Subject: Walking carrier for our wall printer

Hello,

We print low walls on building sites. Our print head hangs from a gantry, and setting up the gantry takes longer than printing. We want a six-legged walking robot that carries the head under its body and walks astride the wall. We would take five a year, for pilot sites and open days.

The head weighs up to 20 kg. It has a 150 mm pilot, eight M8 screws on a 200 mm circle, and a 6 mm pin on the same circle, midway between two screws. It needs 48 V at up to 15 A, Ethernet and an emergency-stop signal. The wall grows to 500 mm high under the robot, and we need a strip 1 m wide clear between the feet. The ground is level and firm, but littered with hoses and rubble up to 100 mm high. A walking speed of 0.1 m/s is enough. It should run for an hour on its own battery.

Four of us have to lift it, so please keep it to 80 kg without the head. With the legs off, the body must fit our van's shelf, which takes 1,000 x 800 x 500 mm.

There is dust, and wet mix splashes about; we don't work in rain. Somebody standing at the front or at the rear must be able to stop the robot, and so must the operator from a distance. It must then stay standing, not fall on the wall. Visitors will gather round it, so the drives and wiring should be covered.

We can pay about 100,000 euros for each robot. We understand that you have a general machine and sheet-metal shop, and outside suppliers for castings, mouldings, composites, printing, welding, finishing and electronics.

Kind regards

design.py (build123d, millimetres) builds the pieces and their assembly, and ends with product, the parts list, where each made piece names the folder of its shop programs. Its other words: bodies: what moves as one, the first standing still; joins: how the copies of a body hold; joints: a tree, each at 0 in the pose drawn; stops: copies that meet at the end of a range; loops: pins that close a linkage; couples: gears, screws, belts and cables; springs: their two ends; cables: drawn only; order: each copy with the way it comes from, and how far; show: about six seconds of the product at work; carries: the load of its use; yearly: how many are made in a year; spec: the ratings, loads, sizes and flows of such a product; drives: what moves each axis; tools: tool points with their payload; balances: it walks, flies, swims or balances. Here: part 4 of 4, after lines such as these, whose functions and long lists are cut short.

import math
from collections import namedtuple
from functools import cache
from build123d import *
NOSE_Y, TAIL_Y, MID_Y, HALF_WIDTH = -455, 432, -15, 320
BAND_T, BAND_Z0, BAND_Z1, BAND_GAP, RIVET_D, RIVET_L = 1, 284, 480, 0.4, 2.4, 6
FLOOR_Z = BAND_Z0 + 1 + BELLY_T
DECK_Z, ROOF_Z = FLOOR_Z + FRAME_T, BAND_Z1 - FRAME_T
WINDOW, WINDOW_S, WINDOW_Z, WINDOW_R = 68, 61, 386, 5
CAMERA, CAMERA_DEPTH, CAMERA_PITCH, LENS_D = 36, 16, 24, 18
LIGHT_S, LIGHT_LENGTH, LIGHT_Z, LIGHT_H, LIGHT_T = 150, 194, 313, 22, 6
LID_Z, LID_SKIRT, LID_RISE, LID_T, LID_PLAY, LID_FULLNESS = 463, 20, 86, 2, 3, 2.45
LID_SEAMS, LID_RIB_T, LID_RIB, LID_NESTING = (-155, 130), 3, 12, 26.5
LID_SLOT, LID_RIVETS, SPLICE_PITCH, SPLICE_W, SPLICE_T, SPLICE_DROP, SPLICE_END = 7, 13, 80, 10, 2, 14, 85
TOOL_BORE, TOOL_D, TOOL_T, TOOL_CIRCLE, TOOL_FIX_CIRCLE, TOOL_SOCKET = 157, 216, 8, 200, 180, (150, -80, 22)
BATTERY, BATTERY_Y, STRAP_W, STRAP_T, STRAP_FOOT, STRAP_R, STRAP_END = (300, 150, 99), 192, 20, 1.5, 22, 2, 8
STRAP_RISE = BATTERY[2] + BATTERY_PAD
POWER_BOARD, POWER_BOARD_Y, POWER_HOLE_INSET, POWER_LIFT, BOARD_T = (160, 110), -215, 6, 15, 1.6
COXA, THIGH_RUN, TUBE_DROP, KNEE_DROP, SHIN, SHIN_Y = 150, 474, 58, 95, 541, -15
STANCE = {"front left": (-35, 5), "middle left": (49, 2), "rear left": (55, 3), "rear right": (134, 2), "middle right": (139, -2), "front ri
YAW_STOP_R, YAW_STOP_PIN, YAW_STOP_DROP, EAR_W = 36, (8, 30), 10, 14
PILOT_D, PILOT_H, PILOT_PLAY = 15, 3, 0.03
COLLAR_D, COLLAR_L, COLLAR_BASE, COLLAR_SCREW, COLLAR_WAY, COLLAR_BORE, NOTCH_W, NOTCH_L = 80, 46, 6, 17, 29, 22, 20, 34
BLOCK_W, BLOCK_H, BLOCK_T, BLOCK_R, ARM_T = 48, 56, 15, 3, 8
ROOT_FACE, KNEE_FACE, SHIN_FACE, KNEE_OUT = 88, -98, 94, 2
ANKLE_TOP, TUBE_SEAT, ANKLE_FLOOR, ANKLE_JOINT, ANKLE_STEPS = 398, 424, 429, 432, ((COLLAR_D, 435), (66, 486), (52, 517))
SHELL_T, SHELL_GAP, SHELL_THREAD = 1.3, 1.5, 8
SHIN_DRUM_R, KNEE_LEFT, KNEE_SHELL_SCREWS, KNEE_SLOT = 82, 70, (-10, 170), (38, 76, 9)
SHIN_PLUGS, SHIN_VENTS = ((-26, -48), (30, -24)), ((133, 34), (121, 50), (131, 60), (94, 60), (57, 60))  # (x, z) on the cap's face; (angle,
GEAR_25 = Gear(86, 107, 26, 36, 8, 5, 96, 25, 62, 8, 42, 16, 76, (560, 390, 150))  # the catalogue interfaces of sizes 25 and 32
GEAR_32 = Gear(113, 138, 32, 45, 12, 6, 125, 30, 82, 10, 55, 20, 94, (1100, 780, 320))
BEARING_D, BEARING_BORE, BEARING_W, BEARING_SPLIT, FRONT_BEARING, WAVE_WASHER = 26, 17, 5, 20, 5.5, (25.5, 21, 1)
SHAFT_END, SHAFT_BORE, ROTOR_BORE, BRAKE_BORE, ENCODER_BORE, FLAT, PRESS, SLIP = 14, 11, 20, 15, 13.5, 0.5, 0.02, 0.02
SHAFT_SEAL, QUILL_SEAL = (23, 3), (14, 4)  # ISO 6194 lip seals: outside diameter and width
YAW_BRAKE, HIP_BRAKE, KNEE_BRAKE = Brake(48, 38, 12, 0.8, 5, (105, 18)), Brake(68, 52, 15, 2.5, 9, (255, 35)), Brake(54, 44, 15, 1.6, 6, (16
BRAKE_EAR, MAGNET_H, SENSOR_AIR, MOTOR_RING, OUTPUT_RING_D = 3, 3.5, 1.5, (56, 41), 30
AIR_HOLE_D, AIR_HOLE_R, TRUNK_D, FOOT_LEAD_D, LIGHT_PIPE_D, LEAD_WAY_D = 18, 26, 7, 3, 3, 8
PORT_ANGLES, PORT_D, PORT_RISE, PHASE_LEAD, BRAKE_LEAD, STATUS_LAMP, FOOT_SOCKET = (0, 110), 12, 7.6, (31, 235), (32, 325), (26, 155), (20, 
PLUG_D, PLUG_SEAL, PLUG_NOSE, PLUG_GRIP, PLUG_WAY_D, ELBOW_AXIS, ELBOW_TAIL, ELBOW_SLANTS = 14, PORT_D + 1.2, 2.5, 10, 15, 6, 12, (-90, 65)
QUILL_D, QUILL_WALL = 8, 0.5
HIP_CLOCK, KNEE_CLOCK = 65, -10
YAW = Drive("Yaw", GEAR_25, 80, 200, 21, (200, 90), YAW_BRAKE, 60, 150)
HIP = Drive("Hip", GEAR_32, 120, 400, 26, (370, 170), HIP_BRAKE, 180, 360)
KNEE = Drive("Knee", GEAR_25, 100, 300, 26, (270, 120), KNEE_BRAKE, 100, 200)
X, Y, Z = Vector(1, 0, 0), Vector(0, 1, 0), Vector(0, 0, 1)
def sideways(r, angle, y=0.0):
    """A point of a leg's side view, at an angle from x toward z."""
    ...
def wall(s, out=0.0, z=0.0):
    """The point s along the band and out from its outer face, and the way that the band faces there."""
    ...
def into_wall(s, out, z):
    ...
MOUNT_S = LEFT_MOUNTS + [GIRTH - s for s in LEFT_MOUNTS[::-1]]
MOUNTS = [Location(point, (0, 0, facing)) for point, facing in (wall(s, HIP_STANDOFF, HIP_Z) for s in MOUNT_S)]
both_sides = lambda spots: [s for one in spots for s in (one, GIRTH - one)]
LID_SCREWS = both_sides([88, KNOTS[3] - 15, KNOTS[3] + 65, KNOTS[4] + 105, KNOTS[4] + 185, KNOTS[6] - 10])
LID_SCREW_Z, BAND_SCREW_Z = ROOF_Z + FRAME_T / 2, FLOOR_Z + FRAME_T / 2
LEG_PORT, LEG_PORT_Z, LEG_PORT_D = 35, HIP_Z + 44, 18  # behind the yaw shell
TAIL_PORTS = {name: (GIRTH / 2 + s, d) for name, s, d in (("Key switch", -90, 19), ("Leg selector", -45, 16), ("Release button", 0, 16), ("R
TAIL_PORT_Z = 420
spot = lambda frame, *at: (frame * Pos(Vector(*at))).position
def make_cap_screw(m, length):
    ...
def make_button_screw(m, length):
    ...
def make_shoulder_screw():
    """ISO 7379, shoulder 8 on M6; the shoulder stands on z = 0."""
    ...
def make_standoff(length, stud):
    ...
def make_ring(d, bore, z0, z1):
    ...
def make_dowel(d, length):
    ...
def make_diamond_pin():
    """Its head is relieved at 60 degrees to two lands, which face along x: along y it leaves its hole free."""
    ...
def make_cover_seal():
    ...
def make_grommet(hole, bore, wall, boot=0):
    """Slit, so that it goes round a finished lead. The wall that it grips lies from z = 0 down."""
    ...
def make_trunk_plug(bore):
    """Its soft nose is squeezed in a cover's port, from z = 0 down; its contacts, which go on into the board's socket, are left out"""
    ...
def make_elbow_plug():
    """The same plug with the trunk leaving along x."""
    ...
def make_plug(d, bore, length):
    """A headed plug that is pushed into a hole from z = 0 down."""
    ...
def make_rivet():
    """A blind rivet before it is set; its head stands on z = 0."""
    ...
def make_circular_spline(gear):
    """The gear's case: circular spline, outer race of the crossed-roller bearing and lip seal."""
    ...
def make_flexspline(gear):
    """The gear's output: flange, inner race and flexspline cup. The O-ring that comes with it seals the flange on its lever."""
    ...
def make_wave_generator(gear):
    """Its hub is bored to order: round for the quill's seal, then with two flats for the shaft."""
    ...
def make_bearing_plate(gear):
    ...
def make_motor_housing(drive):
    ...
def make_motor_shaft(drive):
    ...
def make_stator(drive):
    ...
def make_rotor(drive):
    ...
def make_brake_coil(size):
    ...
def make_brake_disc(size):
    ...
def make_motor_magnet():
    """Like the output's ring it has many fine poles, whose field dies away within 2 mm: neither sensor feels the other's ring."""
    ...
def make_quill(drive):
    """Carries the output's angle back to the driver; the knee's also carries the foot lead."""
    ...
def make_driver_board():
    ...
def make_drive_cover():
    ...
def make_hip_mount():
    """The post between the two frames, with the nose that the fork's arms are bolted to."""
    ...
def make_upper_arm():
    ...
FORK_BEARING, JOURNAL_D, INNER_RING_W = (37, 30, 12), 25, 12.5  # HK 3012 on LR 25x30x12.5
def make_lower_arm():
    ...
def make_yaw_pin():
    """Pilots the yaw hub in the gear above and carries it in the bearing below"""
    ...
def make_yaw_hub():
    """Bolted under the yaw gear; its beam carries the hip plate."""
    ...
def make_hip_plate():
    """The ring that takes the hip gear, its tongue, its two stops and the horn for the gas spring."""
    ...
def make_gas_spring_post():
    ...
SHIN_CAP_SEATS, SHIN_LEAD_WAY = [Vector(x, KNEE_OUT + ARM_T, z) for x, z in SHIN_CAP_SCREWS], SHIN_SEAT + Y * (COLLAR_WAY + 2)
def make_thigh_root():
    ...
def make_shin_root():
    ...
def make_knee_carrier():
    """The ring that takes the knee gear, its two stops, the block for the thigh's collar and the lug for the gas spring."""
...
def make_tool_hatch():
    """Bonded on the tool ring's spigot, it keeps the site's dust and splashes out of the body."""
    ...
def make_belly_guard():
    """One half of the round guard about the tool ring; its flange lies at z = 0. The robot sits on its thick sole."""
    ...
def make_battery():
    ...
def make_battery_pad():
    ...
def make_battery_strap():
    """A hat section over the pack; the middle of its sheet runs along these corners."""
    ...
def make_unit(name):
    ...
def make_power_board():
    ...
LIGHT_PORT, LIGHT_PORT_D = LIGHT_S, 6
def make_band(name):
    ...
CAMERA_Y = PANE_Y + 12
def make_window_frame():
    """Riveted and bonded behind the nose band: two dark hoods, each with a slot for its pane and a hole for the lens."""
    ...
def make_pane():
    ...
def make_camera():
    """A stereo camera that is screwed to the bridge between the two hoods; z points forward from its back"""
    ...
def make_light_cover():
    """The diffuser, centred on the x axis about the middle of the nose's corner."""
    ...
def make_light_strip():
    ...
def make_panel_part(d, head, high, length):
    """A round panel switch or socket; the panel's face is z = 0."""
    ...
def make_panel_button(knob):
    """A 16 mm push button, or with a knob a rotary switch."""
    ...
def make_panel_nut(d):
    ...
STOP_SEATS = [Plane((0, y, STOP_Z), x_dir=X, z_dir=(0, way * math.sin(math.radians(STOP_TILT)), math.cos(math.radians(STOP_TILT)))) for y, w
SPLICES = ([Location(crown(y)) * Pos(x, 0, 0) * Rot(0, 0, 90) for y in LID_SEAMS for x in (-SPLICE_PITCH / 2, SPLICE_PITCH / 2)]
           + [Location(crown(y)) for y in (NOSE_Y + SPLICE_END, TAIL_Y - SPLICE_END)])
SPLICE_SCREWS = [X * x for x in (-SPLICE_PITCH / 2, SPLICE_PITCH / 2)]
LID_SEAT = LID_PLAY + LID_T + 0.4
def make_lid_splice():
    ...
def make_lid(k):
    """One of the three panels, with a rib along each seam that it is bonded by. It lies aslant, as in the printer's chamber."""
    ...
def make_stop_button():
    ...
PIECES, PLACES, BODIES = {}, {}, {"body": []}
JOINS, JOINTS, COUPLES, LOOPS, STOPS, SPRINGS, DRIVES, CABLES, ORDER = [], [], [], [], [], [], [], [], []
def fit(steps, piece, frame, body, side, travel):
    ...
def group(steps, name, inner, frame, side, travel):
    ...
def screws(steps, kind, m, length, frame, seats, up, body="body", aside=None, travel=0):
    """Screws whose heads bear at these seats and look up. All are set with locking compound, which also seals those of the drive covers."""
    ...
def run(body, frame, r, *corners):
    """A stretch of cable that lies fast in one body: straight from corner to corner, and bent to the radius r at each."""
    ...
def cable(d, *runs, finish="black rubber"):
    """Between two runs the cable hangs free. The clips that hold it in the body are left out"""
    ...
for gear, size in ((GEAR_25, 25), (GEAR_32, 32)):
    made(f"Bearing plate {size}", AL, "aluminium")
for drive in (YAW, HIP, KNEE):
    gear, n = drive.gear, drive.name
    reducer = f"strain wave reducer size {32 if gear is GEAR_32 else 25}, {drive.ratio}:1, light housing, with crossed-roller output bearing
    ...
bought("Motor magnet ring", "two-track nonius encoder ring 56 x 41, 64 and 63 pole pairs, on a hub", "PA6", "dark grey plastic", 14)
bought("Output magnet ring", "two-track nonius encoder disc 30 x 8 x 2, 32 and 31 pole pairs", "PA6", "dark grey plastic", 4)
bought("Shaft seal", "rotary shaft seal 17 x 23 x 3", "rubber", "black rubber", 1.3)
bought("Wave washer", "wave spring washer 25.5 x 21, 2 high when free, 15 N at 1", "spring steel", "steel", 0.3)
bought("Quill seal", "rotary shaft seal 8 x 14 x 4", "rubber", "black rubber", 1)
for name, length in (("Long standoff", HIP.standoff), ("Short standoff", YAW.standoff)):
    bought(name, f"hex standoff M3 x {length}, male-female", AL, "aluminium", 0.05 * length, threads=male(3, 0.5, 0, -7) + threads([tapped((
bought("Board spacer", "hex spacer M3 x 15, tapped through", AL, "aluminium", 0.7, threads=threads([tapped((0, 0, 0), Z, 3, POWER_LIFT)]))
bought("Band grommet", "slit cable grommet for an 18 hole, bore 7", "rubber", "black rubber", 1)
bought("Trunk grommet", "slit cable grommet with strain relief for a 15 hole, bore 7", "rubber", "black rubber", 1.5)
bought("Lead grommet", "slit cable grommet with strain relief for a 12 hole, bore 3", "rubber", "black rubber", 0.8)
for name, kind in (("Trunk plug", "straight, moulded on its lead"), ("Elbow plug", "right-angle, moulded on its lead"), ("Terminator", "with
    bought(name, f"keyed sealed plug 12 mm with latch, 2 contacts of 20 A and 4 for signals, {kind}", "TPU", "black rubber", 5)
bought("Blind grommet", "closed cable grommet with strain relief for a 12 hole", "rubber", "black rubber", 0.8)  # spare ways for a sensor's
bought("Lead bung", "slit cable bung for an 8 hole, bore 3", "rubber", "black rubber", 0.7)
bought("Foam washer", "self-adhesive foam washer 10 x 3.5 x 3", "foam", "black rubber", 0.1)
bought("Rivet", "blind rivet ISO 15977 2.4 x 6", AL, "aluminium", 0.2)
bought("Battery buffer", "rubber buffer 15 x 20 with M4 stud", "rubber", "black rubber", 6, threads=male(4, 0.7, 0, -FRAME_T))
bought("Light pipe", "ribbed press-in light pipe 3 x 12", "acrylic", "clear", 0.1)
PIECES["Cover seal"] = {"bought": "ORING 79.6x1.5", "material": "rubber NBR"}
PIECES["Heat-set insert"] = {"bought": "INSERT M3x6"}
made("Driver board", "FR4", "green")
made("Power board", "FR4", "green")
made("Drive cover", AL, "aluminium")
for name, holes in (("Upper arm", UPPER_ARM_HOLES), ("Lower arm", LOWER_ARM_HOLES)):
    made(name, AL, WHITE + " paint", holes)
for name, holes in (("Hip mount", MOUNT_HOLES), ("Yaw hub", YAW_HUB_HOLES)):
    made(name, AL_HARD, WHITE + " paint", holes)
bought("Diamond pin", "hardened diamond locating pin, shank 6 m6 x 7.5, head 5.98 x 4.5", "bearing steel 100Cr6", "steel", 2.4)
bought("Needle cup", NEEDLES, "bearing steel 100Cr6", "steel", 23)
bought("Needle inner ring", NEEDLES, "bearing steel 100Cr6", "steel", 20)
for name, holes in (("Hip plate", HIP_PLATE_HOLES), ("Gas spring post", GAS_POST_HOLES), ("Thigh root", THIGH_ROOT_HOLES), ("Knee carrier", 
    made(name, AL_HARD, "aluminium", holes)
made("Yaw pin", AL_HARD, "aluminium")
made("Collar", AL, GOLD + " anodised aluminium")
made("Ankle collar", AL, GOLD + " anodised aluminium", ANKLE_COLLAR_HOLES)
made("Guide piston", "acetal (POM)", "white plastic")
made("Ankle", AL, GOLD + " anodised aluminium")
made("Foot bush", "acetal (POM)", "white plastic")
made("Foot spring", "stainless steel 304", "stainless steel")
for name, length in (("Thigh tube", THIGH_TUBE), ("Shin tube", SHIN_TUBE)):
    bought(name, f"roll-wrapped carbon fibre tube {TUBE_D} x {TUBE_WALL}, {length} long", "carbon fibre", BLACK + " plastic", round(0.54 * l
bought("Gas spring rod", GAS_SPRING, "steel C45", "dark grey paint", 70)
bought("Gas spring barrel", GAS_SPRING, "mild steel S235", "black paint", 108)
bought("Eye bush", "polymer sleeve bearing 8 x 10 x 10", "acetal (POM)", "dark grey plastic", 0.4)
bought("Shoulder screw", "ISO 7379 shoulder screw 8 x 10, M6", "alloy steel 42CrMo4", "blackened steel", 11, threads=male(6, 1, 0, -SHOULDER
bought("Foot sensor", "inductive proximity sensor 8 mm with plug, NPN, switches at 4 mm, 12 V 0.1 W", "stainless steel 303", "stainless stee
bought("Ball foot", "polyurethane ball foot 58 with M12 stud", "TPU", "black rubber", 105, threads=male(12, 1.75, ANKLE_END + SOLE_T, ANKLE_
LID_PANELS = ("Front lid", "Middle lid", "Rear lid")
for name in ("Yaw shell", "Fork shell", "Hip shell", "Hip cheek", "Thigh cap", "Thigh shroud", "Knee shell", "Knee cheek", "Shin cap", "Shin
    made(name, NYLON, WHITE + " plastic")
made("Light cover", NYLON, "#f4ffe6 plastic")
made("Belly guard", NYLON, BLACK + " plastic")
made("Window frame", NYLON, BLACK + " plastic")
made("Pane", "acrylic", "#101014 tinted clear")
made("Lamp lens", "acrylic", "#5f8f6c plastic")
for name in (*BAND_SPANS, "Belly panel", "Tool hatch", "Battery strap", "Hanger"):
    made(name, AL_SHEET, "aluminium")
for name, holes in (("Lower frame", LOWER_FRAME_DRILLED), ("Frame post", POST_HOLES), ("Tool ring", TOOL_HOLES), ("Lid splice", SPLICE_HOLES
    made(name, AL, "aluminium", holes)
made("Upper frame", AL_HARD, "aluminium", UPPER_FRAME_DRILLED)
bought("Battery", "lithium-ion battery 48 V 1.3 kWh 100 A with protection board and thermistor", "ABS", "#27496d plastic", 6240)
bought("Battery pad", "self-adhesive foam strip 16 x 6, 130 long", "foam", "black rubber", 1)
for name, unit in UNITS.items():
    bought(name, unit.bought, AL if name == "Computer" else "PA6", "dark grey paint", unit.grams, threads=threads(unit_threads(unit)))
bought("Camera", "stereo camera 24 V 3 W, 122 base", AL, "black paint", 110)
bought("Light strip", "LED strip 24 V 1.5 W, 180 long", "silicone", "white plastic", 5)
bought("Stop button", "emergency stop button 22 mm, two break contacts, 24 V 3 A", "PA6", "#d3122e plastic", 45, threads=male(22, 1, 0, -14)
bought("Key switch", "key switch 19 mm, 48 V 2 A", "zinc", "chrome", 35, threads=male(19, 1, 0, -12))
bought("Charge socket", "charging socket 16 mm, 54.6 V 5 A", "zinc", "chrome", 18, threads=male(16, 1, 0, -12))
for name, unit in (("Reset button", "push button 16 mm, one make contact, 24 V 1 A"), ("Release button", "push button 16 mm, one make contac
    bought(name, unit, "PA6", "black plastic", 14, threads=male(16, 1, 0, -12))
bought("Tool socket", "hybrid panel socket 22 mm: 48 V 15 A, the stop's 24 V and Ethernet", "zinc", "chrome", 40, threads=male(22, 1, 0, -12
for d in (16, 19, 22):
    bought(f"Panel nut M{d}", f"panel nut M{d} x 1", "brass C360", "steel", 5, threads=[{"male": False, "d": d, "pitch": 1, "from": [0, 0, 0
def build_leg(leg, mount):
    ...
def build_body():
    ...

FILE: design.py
def build_lid():
    here, bench = Pos(), []
    panels = [fit(bench, name, Rot(0, -LID_NESTING, 0), "body", Y, 30) for name in LID_PANELS]
    JOINS.extend([a, b, "glue"] for a, b in zip(panels, panels[1:]))
    for frame in SPLICES:
        fit(bench, "Lid splice", frame * Pos(0, 0, -SPLICE_DROP - SPLICE_T), "body", -Z, 10)
        screws(bench, "Button", 3, 16, frame, SPLICE_SCREWS, Z)
    for seat in STOP_SEATS:
        fit(bench, "Stop button", Location(seat), "body", Z, 40)
        fit(bench, "Panel nut M22", Location(seat.offset(-LID_T)), "body", -Z, 35)
    group(ORDER, "lid", bench, here, Z, 60)
    for s in LID_SCREWS:
        at, inward = into_wall(s, LID_SEAT, LID_SCREW_Z)
        screws(ORDER, "Button", 3, 12, here, [at], -inward)


build_body()
LEGS = {leg: build_leg(leg, mount) for leg, mount in zip(STANCE, MOUNTS)}
build_lid()


# ================================================================ cables where they run inside
LEG_OUTLETS, TOOL_OUTLET = [Vector(x, 38) for x in (57, 38, 19, -19, -38, -57)], Vector(0, 38)
AUX_OUTLETS = dict(zip(("Safety relay", "Inertial sensor", "Computer", "Right light", "Camera", "Left light", "Tail panel"), (Vector(x, -44) for x in range(-57, 58, 19))))
POWER_INLET, DUMP_OUTLET, BOARD_TOP = Vector(POWER_BOARD[0] / 2, -8, 6), Vector(66, -30), Vector(0, POWER_BOARD_Y, FLOOR_Z + POWER_LIFT + BOARD_T)
SOCKET_R, BEND = 35, 3.6


def wire_leg(leg, s, outlet):
    mount, P, T, K, S = LEGS[leg]
    hip, thigh, shin = (f"{leg} {link}" for link in ("hip", "thigh", "shin"))
    here, r, start = Pos(), BEND * TRUNK_D, BOARD_TOP + outlet
    through = lambda out: wall(s + LEG_PORT, out, LEG_PORT_Z)[0]
    past_posts = [(start.X, MID_Y + (35 if "middle" in leg else 65), LEG_PORT_Z)] * ("front" not in leg)
    boot = lambda reach: spot(mount * ELBOWS[1], reach, 0, ELBOW_AXIS)
    cable(TRUNK_D, run("body", here, r, start, (start.X, start.Y, LEG_PORT_Z), *past_posts, through(-45), through(12), boot(46), boot(3)))

    inlet = lambda reach: sideways(reach, HIP_CLOCK + PORT_ANGLES[1], HIP_PORT_Y)
    cable(TRUNK_D, run("body", mount, r, YAW_EXIT + Z * 3, YAW_EXIT + Z * (ELBOW_TAIL + 4)),
          run(hip, P, r, (-47, 12, 161), (-7, 9, 158), (-74, HIP_PORT_Y, 63), inlet(75), inlet(SOCKET_R)))

    pod = lambda reach: spot(T.inverse() * K, sideways(reach, KNEE_CLOCK + PORT_ANGLES[1], KNEE_PORT_Y))
    out = lambda reach: sideways(reach, HIP_CLOCK, HIP_PORT_Y)
    cable(TRUNK_D, run(hip, P, r, out(SOCKET_R), out(148), (109, -70, 130), (110, -44, 113)),
          run(thigh, T, r, ROOT_CABLE_BEND + ROOT_CABLE_WAY * 30, ROOT_CABLE_BEND - ROOT_CABLE_WAY * 15, (THIGH_RUN - 22, -COLLAR_WAY, -TUBE_DROP), pod(91), pod(SOCKET_R)))

    r, top = BEND * FOOT_LEAD_D, KNEE_OUT - KNEE.board - 7
    (x0, z0), (x1, z1), way_y = *SHIN_PLUGS, SHIN_LEAD_WAY.Y
    cable(FOOT_LEAD_D, run(thigh, K, r, sideways(FOOT_SOCKET[0], KNEE_CLOCK + FOOT_SOCKET[1], top), Y * top, Y * (top + 16)),
          run(shin, S, r, Y * KNEE_OUT, Y * 36, (x0, 48, z0), (x0, KNEE_LEFT + 30, z0), (x1, KNEE_LEFT + 22, z1), (x1, 36, z1), (SHIN_FACE - 50, way_y + 10, -2), (SHIN_FACE - 14, way_y, 0),
              (SHIN_FACE + 30, way_y, 0), (ANKLE_TOP - 40, SHIN_Y, 0), (SENSOR_TIP - SENSOR_L - 6, SHIN_Y, 0)))


def lead(d, a, b, z, finish="black rubber", reach=12):
    """A cable in the body from plug to plug, each (place, way out); from an upright plug it rises to the level z."""
    corner = lambda at, out: Vector(at.X, at.Y, z) if out == Z else at + out * (6 * d + reach)
    cable(d, run("body", Pos(), BEND * d, a[0], corner(*a), corner(*b), b[0]), finish=finish)

def wire_body():
    on = lambda name, x, y, k=0: (Vector(*UNITS[name].places[k], FLOOR_Z + UNITS[name].size[2]) + Vector(x, y), Z)
    pack = lambda x, y: (Vector(x, BATTERY_Y + y, DECK_Z + STRAP_RISE), Z)
    aux = lambda name: (BOARD_TOP + AUX_OUTLETS[name], Z)
    inlet = lambda y: (BOARD_TOP + POWER_INLET + Y * y, X)
    tail = lambda name, deep: into_wall(TAIL_PORTS[name][0], -deep, TAIL_PORT_Z)
    red = "red plastic"
    lead(9, pack(132, 50), on("Main fuse", 0, 14), 430, red)
    lead(9, on("Main fuse", 0, -14), on("Contactor", 0, 14, 1), 380, red)
    lead(9, on("Contactor", 0, -14, 1), on("Contactor", 0, 14), 380, red)
    cable(9, run("body", Pos(), BEND * 9, on("Contactor", 0, -14)[0], (225, 36, 385), (225, -70, 385), (128, -170, 385), inlet(5)[0] + X * 48, inlet(5)[0]), finish=red)
    cable(9, run("body", Pos(), BEND * 9, pack(132, -35)[0], (132, BATTERY_Y - 35, 430), (142, 0, 430), (142, -180, 430), inlet(-5)[0] + X * 62, inlet(-5)[0]))
    lead(5, tail("Charge socket", 16), pack(-100, 55), 414)
    lead(4, pack(90, 55), tail("Key switch", 24), 410)
    for k, name in enumerate(("Key switch", "Leg selector", "Release button")):
        at, inward = tail(name, 24)
        end = aux("Tail panel")[0] + X * 5 * (1 - k)
        cable(4, run("body", Pos(), BEND * 4, at + Z * 5, at + inward * 45 + Z * 5, (end.X + 20, -170, at.Z + 5), end + Z * 95, end))
    lead(3, tail("Reset button", 24), on("Safety relay", -10, 32), 436)
    lead(3, on("Safety relay", -8, -34), on("Computer", -30, 40), 378)
    lead(3, on("Inertial sensor", -8, -10), on("Computer", 4, 40), 362)
    lead(6, (BOARD_TOP + DUMP_OUTLET, Z), on("Dump resistor", 0, -20), 350, red)
    tool = lambda y: (Vector(TOOL_SOCKET[0], TOOL_SOCKET[1] + y, BELLY_Z + 22), Z)
    lead(7, (BOARD_TOP + TOOL_OUTLET, Z), tool(-4), 355)
    lead(4, on("Computer", 36, 40), tool(4), 365)
    lead(6, aux("Computer"), on("Computer", 20, -40), 372)
    lead(4, aux("Inertial sensor"), on("Inertial sensor", 0, 0), 385)
    lead(4, aux("Safety relay"), on("Safety relay", 8, -34), 394)
    camera = lambda x: (Vector(x, CAMERA_Y + CAMERA_DEPTH, WINDOW_Z), Y)
    lead(3, camera(20), aux("Camera"), 386)
    lead(4, camera(-30), on("Computer", -12, -40), 386)
    for name, s in zip(("Left light", "Right light"), both_sides([LIGHT_PORT])):
        lead(3, into_wall(s, -3, LIGHT_Z), aux(name), 335)
    lead(4, on("Safety relay", 0, 34), on("Radio stop", 0, -20), 370)
    for k, seat in enumerate(STOP_SEATS):
        lead(4, (seat.origin - seat.z_dir * 32, -seat.z_dir), on("Safety relay", -10, 20 * k - 20), 425, reach=40)
        lead(3, on("Safety relay", 10, 14 * k), on("Contactor", -15, 0, k), 390 + 14 * k)  # the second passes over the battery


for leg, s, outlet in zip(STANCE, MOUNT_S, LEG_OUTLETS):
    wire_leg(leg, s, outlet)
wire_body()


def copies(piece, shape):
    return [frame * shape for frame in PLACES[piece]]


if __name__ == "__main__":
    assembly = Compound(children=[
        *copies("Lower frame", make_lower_frame()),  # Lower frame
        *copies("Belly panel", make_belly_panel()),  # Belly panel
        *copies("Hip mount", make_hip_mount()),  # Hip mount
        *copies("Dowel 6x12", make_dowel(6, 12)),  # Dowel 6x12
        *copies("Diamond pin", make_diamond_pin()),  # Diamond pin
        *copies("Frame post", make_frame_post()),  # Frame post
        *copies("Cap screw M8x20", make_cap_screw(8, 20)),  # Cap screw M8x20
        *copies("Button screw M5x16", make_button_screw(5, 16)),  # Button screw M5x16
        *copies("Tool ring", make_tool_ring()),  # Tool ring
        *copies("Tool hatch", make_tool_hatch()),  # Tool hatch
        *copies("Cap screw M6x12", make_cap_screw(6, 12)),  # Cap screw M6x12
        *copies("Battery pad", make_battery_pad()),  # Battery pad
        *copies("Computer", make_unit("Computer")),  # Computer
        *copies("Contactor", make_unit("Contactor")),  # Contactor
        *copies("Main fuse", make_unit("Main fuse")),  # Main fuse
        *copies("Dump resistor", make_unit("Dump resistor")),  # Dump resistor
        *copies("Safety relay", make_unit("Safety relay")),  # Safety relay
        *copies("Radio stop", make_unit("Radio stop")),  # Radio stop
        *copies("Inertial sensor", make_unit("Inertial sensor")),  # Inertial sensor
        *copies("Button screw M4x6", make_button_screw(4, 6)),  # Button screw M4x6
        *copies("Board spacer", make_standoff(POWER_LIFT, 0)),  # Board spacer
        *copies("Button screw M3x6", make_button_screw(3, 6)),  # Button screw M3x6
        *copies("Power board", make_power_board()),  # Power board
        *copies("Tool socket", make_panel_part(TOOL_SOCKET[2], 27, 8, 22)),  # Tool socket
        *copies("Hanger", make_hanger()),  # Hanger
        *copies("Upper frame", make_upper_frame()),  # Upper frame
        *copies("Cap screw M8x16", make_cap_screw(8, 16)),  # Cap screw M8x16
        *copies("Button screw M5x12", make_button_screw(5, 12)),  # Button screw M5x12
        *copies("Battery", make_battery()),  # Battery
        *copies("Battery buffer", make_buffer()),  # Battery buffer
        *copies("Battery strap", make_battery_strap()),  # Battery strap
        *copies("Nose band", make_band("Nose band")),  # Nose band
        *copies("Window frame", make_window_frame()),  # Window frame
        *copies("Pane", make_pane()),  # Pane
        *copies("Heat-set insert", make_ring(4, 3, -6, 0)),  # Heat-set insert
        *copies("Camera", make_camera()),  # Camera
        *copies("Cap screw M3x20", make_cap_screw(3, 20)),  # Cap screw M3x20
        *copies("Light strip", make_light_strip()),  # Light strip
        *copies("Light cover", make_light_cover()),  # Light cover
        *copies("Rivet", make_rivet()),  # Rivet
        *copies("Band grommet", make_grommet(LEG_PORT_D, TRUNK_D, BAND_T)),  # Band grommet
        *copies("Foam washer", make_ring(10, 3.5, 0, LID_PLAY)),  # Foam washer
        *copies("Left fore band", make_band("Left fore band")),  # Left fore band
        *copies("Left aft band", make_band("Left aft band")),  # Left aft band
        *copies("Tail band", make_band("Tail band")),  # Tail band
        *copies("Key switch", make_panel_part(19, 23, 4, 24)),  # Key switch
        *copies("Panel nut M19", make_panel_nut(19)),  # Panel nut M19
        *copies("Reset button", make_panel_button(False)),  # Reset button
        *copies("Leg selector", make_panel_button(True)),  # Leg selector
        *copies("Release button", make_panel_button(False)),  # Release button
        *copies("Charge socket", make_panel_part(16, 20, 4, 16)),  # Charge socket
        *copies("Panel nut M16", make_panel_nut(16)),  # Panel nut M16
        *copies("Right aft band", make_band("Right aft band")),  # Right aft band
        *copies("Right fore band", make_band("Right fore band")),  # Right fore band
        *copies("Button screw M3x8", make_button_screw(3, 8)),  # Button screw M3x8
        *copies("Belly guard", make_belly_guard()),  # Belly guard
        *copies("Button screw M4x8", make_button_screw(4, 8)),  # Button screw M4x8
        *copies("Shin root", make_shin_root()),  # Shin root
        *copies("Lead bung", make_plug(LEAD_WAY_D + 0.6, FOOT_LEAD_D, ARM_T + PILOT_H)),  # Lead bung
        *copies("Collar", make_collar()),  # Collar
        *copies("Cap screw M6x16", make_cap_screw(6, 16)),  # Cap screw M6x16
        *copies("Shin tube", make_tube(SHIN_TUBE)),  # Shin tube
        *copies("Ankle", make_ankle()),  # Ankle
        *copies("Foot bush", make_foot_bush()),  # Foot bush
        *copies("Lower ankle ring", make_lower_ring()),  # Lower ankle ring
        *copies("Foot spring", make_foot_spring()),  # Foot spring
        *copies("Plunger", make_plunger()),  # Plunger
        *copies("Ball foot", make_ball_foot()),  # Ball foot
        *copies("Foot cup", make_foot_cup()),  # Foot cup
        *copies("Guide piston", make_guide_piston()),  # Guide piston
        *copies("Sensor holder", make_sensor_holder()),  # Sensor holder
        *copies("Foot sensor", make_foot_sensor()),  # Foot sensor
        *copies("Ankle collar", make_ankle_collar()),  # Ankle collar
        *copies("Cap screw M4x8", make_cap_screw(4, 8)),  # Cap screw M4x8
        *copies("Upper ankle ring", make_upper_ring()),  # Upper ankle ring
        *copies("Button screw M3x16", make_button_screw(3, 16)),  # Button screw M3x16
        *copies("Thigh root", make_thigh_root()),  # Thigh root
        *copies("Thigh tube", make_tube(THIGH_TUBE)),  # Thigh tube
        *copies("Knee carrier", make_knee_carrier()),  # Knee carrier
        *copies("Knee circular spline", make_circular_spline(KNEE.gear)),  # Knee circular spline
        *copies("Knee flexspline", make_flexspline(KNEE.gear)),  # Knee flexspline
        *copies("Knee wave generator", make_wave_generator(KNEE.gear)),  # Knee wave generator
        *copies("Knee quill", make_quill(KNEE)),  # Knee quill
        *copies("Bearing plate 25", make_bearing_plate(GEAR_25)),  # Bearing plate 25
        *copies("Shaft seal", make_ring(SHAFT_SEAL[0] + 0.1, BEARING_BORE + PRESS, 0, SHAFT_SEAL[1])),  # Shaft seal
        *copies("Quill seal", make_ring(QUILL_SEAL[0] + 0.1, QUILL_D, 0, QUILL_SEAL[1])),  # Quill seal
        *copies("Bearing 6803 inner ring", make_ring(BEARING_SPLIT - 0.1, BEARING_BORE, 0, BEARING_W)),  # Bearing 6803 inner ring
        *copies("Bearing 6803 outer ring", make_ring(BEARING_D, BEARING_SPLIT + 0.1, 0, BEARING_W)),  # Bearing 6803 outer ring
        *copies("Knee motor shaft", make_motor_shaft(KNEE)),  # Knee motor shaft
        *copies("Knee rotor", make_rotor(KNEE)),  # Knee rotor
        *copies("Knee motor housing", make_motor_housing(KNEE)),  # Knee motor housing
        *copies("Knee stator", make_stator(KNEE)),  # Knee stator
        *copies("Wave washer", make_ring(*WAVE_WASHER[:2], 0, WAVE_WASHER[2])),  # Wave washer
        *copies("Knee brake coil", make_brake_coil(KNEE_BRAKE)),  # Knee brake coil
        *copies("Knee brake disc", make_brake_disc(KNEE_BRAKE)),  # Knee brake disc
        *copies("Long standoff", make_standoff(HIP.standoff, 7)),  # Long standoff
        *copies("Motor magnet ring", make_motor_magnet()),  # Motor magnet ring
        *copies("Output magnet ring", make_ring(OUTPUT_RING_D, QUILL_D + 0.05, 0, 2)),  # Output magnet ring
        *copies("Driver board", make_driver_board()),  # Driver board
        *copies("Cover seal", make_cover_seal()),  # Cover seal
        *copies("Drive cover", make_drive_cover()),  # Drive cover
        *copies("Light pipe", make_plug(LIGHT_PIPE_D + 2 * PRESS, 0, 12)),  # Light pipe
        *copies("Terminator", make_trunk_plug(0)),  # Terminator
        *copies("Trunk plug", make_trunk_plug(TRUNK_D)),  # Trunk plug
        *copies("Cap screw M5x25", make_cap_screw(5, 25)),  # Cap screw M5x25
        *copies("Knee shell", make_knee_shell()),  # Knee shell
        *copies("Yaw hub", make_yaw_hub()),  # Yaw hub
        *copies("Yaw pin", make_yaw_pin()),  # Yaw pin
        *copies("Dowel 6x20", make_dowel(6, 20)),  # Dowel 6x20
        *copies("Dowel 6x24", make_dowel(6, 24)),  # Dowel 6x24
        *copies("Dowel 8x30", make_dowel(*YAW_STOP_PIN)),  # Dowel 8x30
        *copies("Hip plate", make_hip_plate()),  # Hip plate
        *copies("Gas spring post", make_gas_spring_post()),  # Gas spring post
        *copies("Cap screw M6x20", make_cap_screw(6, 20)),  # Cap screw M6x20
        *copies("Hip circular spline", make_circular_spline(HIP.gear)),  # Hip circular spline
        *copies("Hip flexspline", make_flexspline(HIP.gear)),  # Hip flexspline
        *copies("Hip wave generator", make_wave_generator(HIP.gear)),  # Hip wave generator
        *copies("Hip quill", make_quill(HIP)),  # Hip quill
        *copies("Bearing plate 32", make_bearing_plate(GEAR_32)),  # Bearing plate 32
        *copies("Hip motor shaft", make_motor_shaft(HIP)),  # Hip motor shaft
        *copies("Hip rotor", make_rotor(HIP)),  # Hip rotor
        *copies("Hip motor housing", make_motor_housing(HIP)),  # Hip motor housing
        *copies("Hip stator", make_stator(HIP)),  # Hip stator
        *copies("Hip brake coil", make_brake_coil(HIP_BRAKE)),  # Hip brake coil
        *copies("Hip brake disc", make_brake_disc(HIP_BRAKE)),  # Hip brake disc
        *copies("Cap screw M6x30", make_cap_screw(6, 30)),  # Cap screw M6x30
        *copies("Upper arm", make_upper_arm()),  # Upper arm
        *copies("Yaw circular spline", make_circular_spline(YAW.gear)),  # Yaw circular spline
        *copies("Yaw flexspline", make_flexspline(YAW.gear)),  # Yaw flexspline
        *copies("Yaw wave generator", make_wave_generator(YAW.gear)),  # Yaw wave generator
        *copies("Yaw quill", make_quill(YAW)),  # Yaw quill
        *copies("Yaw motor shaft", make_motor_shaft(YAW)),  # Yaw motor shaft
        *copies("Yaw rotor", make_rotor(YAW)),  # Yaw rotor
        *copies("Yaw motor housing", make_motor_housing(YAW)),  # Yaw motor housing
        *copies("Yaw stator", make_stator(YAW)),  # Yaw stator
        *copies("Yaw brake coil", make_brake_coil(YAW_BRAKE)),  # Yaw brake coil
        *copies("Yaw brake disc", make_brake_disc(YAW_BRAKE)),  # Yaw brake disc
        *copies("Short standoff", make_standoff(YAW.standoff, 7)),  # Short standoff
        *copies("Elbow plug", make_elbow_plug()),  # Elbow plug
        *copies("Yaw shell", make_yaw_shell()),  # Yaw shell
        *copies("Lamp lens", make_lamp_lens()),  # Lamp lens
        *copies("Cap screw M10x20", make_cap_screw(10, 20)),  # Cap screw M10x20
        *copies("Gas spring rod", make_gas_rod()),  # Gas spring rod
        *copies("Gas spring barrel", make_gas_barrel()),  # Gas spring barrel
        *copies("Eye bush", make_eye_bush()),  # Eye bush
        *copies("Shoulder screw", make_shoulder_screw()),  # Shoulder screw
        *copies("Hip shell", make_hip_shell()),  # Hip shell
        *copies("Trunk grommet", make_grommet(PLUG_WAY_D, TRUNK_D, SHELL_T + 0.4, 14)),  # Trunk grommet
        *copies("Hip cheek", make_hip_cheek()),  # Hip cheek
        *copies("Thigh cap", make_thigh_cap()),  # Thigh cap
        *copies("Blind grommet", make_grommet(PORT_D, 0, SHELL_T, 11)),  # Blind grommet
        *copies("Thigh shroud", make_thigh_shroud()),  # Thigh shroud
        *copies("Knee cheek", make_knee_cheek()),  # Knee cheek
        *copies("Shin cap", make_shin_cap()),  # Shin cap
        *copies("Lead grommet", make_grommet(PORT_D, FOOT_LEAD_D, SHELL_T, 11)),  # Lead grommet
        *copies("Shin shroud", make_shin_shroud()),  # Shin shroud
        *copies("Lower arm", make_lower_arm()),  # Lower arm
        *copies("Needle inner ring", make_ring(FORK_BEARING[1], JOURNAL_D, -INNER_RING_W, 0)),  # Needle inner ring
        *copies("Needle cup", make_ring(FORK_BEARING[0], FORK_BEARING[1] + 0.04, -FORK_BEARING[2], 0)),  # Needle cup
        *copies("Cap screw M8x25", make_cap_screw(8, 25)),  # Cap screw M8x25
        *copies("Fork shell", make_fork_shell()),  # Fork shell
        *copies("Front lid", make_lid(0)),  # Front lid
        *copies("Middle lid", make_lid(1)),  # Middle lid
        *copies("Rear lid", make_lid(2)),  # Rear lid
        *copies("Stop button", make_stop_button()),  # Stop button
        *copies("Panel nut M22", make_panel_nut(22)),  # Panel nut M22
        *copies("Lid splice", make_lid_splice()),  # Lid splice
        *copies("Button screw M3x12", make_button_screw(3, 12)),  # Button screw M3x12
    ])

TRIPODS = (("front left", "middle right", "rear left"), ("front right", "middle left", "rear right"))
STRIDE, LIFT, CROUCH = 14, 16, 52


def gait(lifted, swung):
    """Which tripod is raised, if any, and which one stands a stride ahead of the other."""
    move = {}
    for k, tripod in enumerate(TRIPODS):
        for leg in tripod:
            ahead = STRIDE * (swung == k)
            move |= {f"{leg} yaw": ahead * (-1 if "left" in leg else 1), f"{leg} pitch": LIFT * (lifted == k), f"{leg} knee": LIFT * (lifted == k)}
    return move


product = {
    "name": "Hexapod",
    "yearly": 5,
    "pieces": PIECES, "bodies": BODIES, "joins": JOINS, "joints": JOINTS, "couples": COUPLES, "loops": LOOPS, "stops": STOPS, "springs": SPRINGS,
    # With its payload on three feet a middle hip bears about 176 N m, after its gas spring's help, for half of each stride; its brake holds 300 N m before the gear's friction helps.
    "drives": DRIVES, "order": ORDER,
    # 48 V drive rail: battery, 60 A fuse, two contactors in series, power board; about 10 A walking, 60 A at peak. Each leg has a 20 A fuse, and its drivers share that limit; the tool socket has 15 A.
    # From 57 V the board's chopper switches the dump resistor in, so that braking with a full battery or open contactors does not raise the rail.
    # 48 V key rail: the battery's fused 2 A outlet, key switch, the power board's 24 V converter. The charge socket (54.6 V, 5 A) goes to the battery's protection board.
    # 24 V rail, 2 A from that converter: computer, safety relay with radio stop, inertial sensor, camera, light strips. Sensor, camera, relay and tool each have a data lead to the computer.
    # Each leg's trunk goes from the power board to the yaw driver, on to the hip driver and through the thigh to the knee driver, where a terminator closes it.
    # It has 2 x 1.5 mm2 for 48 V, a CAN pair (two legs make one line), and the cores SAFE (24 V from the safety relay) and FREE (48 V from the release button).
    # Each driver board makes 5 V and 3.3 V from the 48 V, and its gates' 12 V from SAFE alone. It has a three-phase bridge (13 A; the motors take 8, 13 and 9 A at peak) on the orange lead,
    # a brake switch on the red lead, the motor's and the output's encoder under the board, and an input that the knee's board uses for the foot sensor's lead, which runs through the quill.
    # The three joints share one board, so the foot socket stays empty at yaw and hip.
    # Both stop buttons and the radio stop open the safety relay. Two of its contacts drop the contactors; the third cuts SAFE, so that all bridges go off and all eighteen brakes close,
    # even while the motors feed the rail. The computer stays on, and only the reset button closes the relay again.
    # With the key on and the drives dead, the release button opens the brakes of the one leg that the selector names, to fold it by hand.
    "cables": CABLES,
    "balances": True,  # it walks, always on three feet or more; it needs no active balance
    "tools": [{"on": "Tool ring-1", "at": [0, MID_Y, BELLY_Z - TOOL_T], "payload_kg": 20}],
    "carries": [{"on": ["Tool ring-1"], "newtons": 200}],
    "show": [{"move": gait(0, 0), "seconds": 0.7}, {"move": gait(None, 0), "seconds": 0.5}, {"move": gait(1, 1), "seconds": 0.7}, {"move": gait(None, 1), "seconds": 0.5},
             {"move": gait(None, None) | {"front left pitch": CROUCH, "front left knee": -80}, "seconds": 1.6}, {"move": gait(None, None), "seconds": 1.5}],
    "spec": {"grams": 80000, "volts": 48, "run_hours": 1},
}
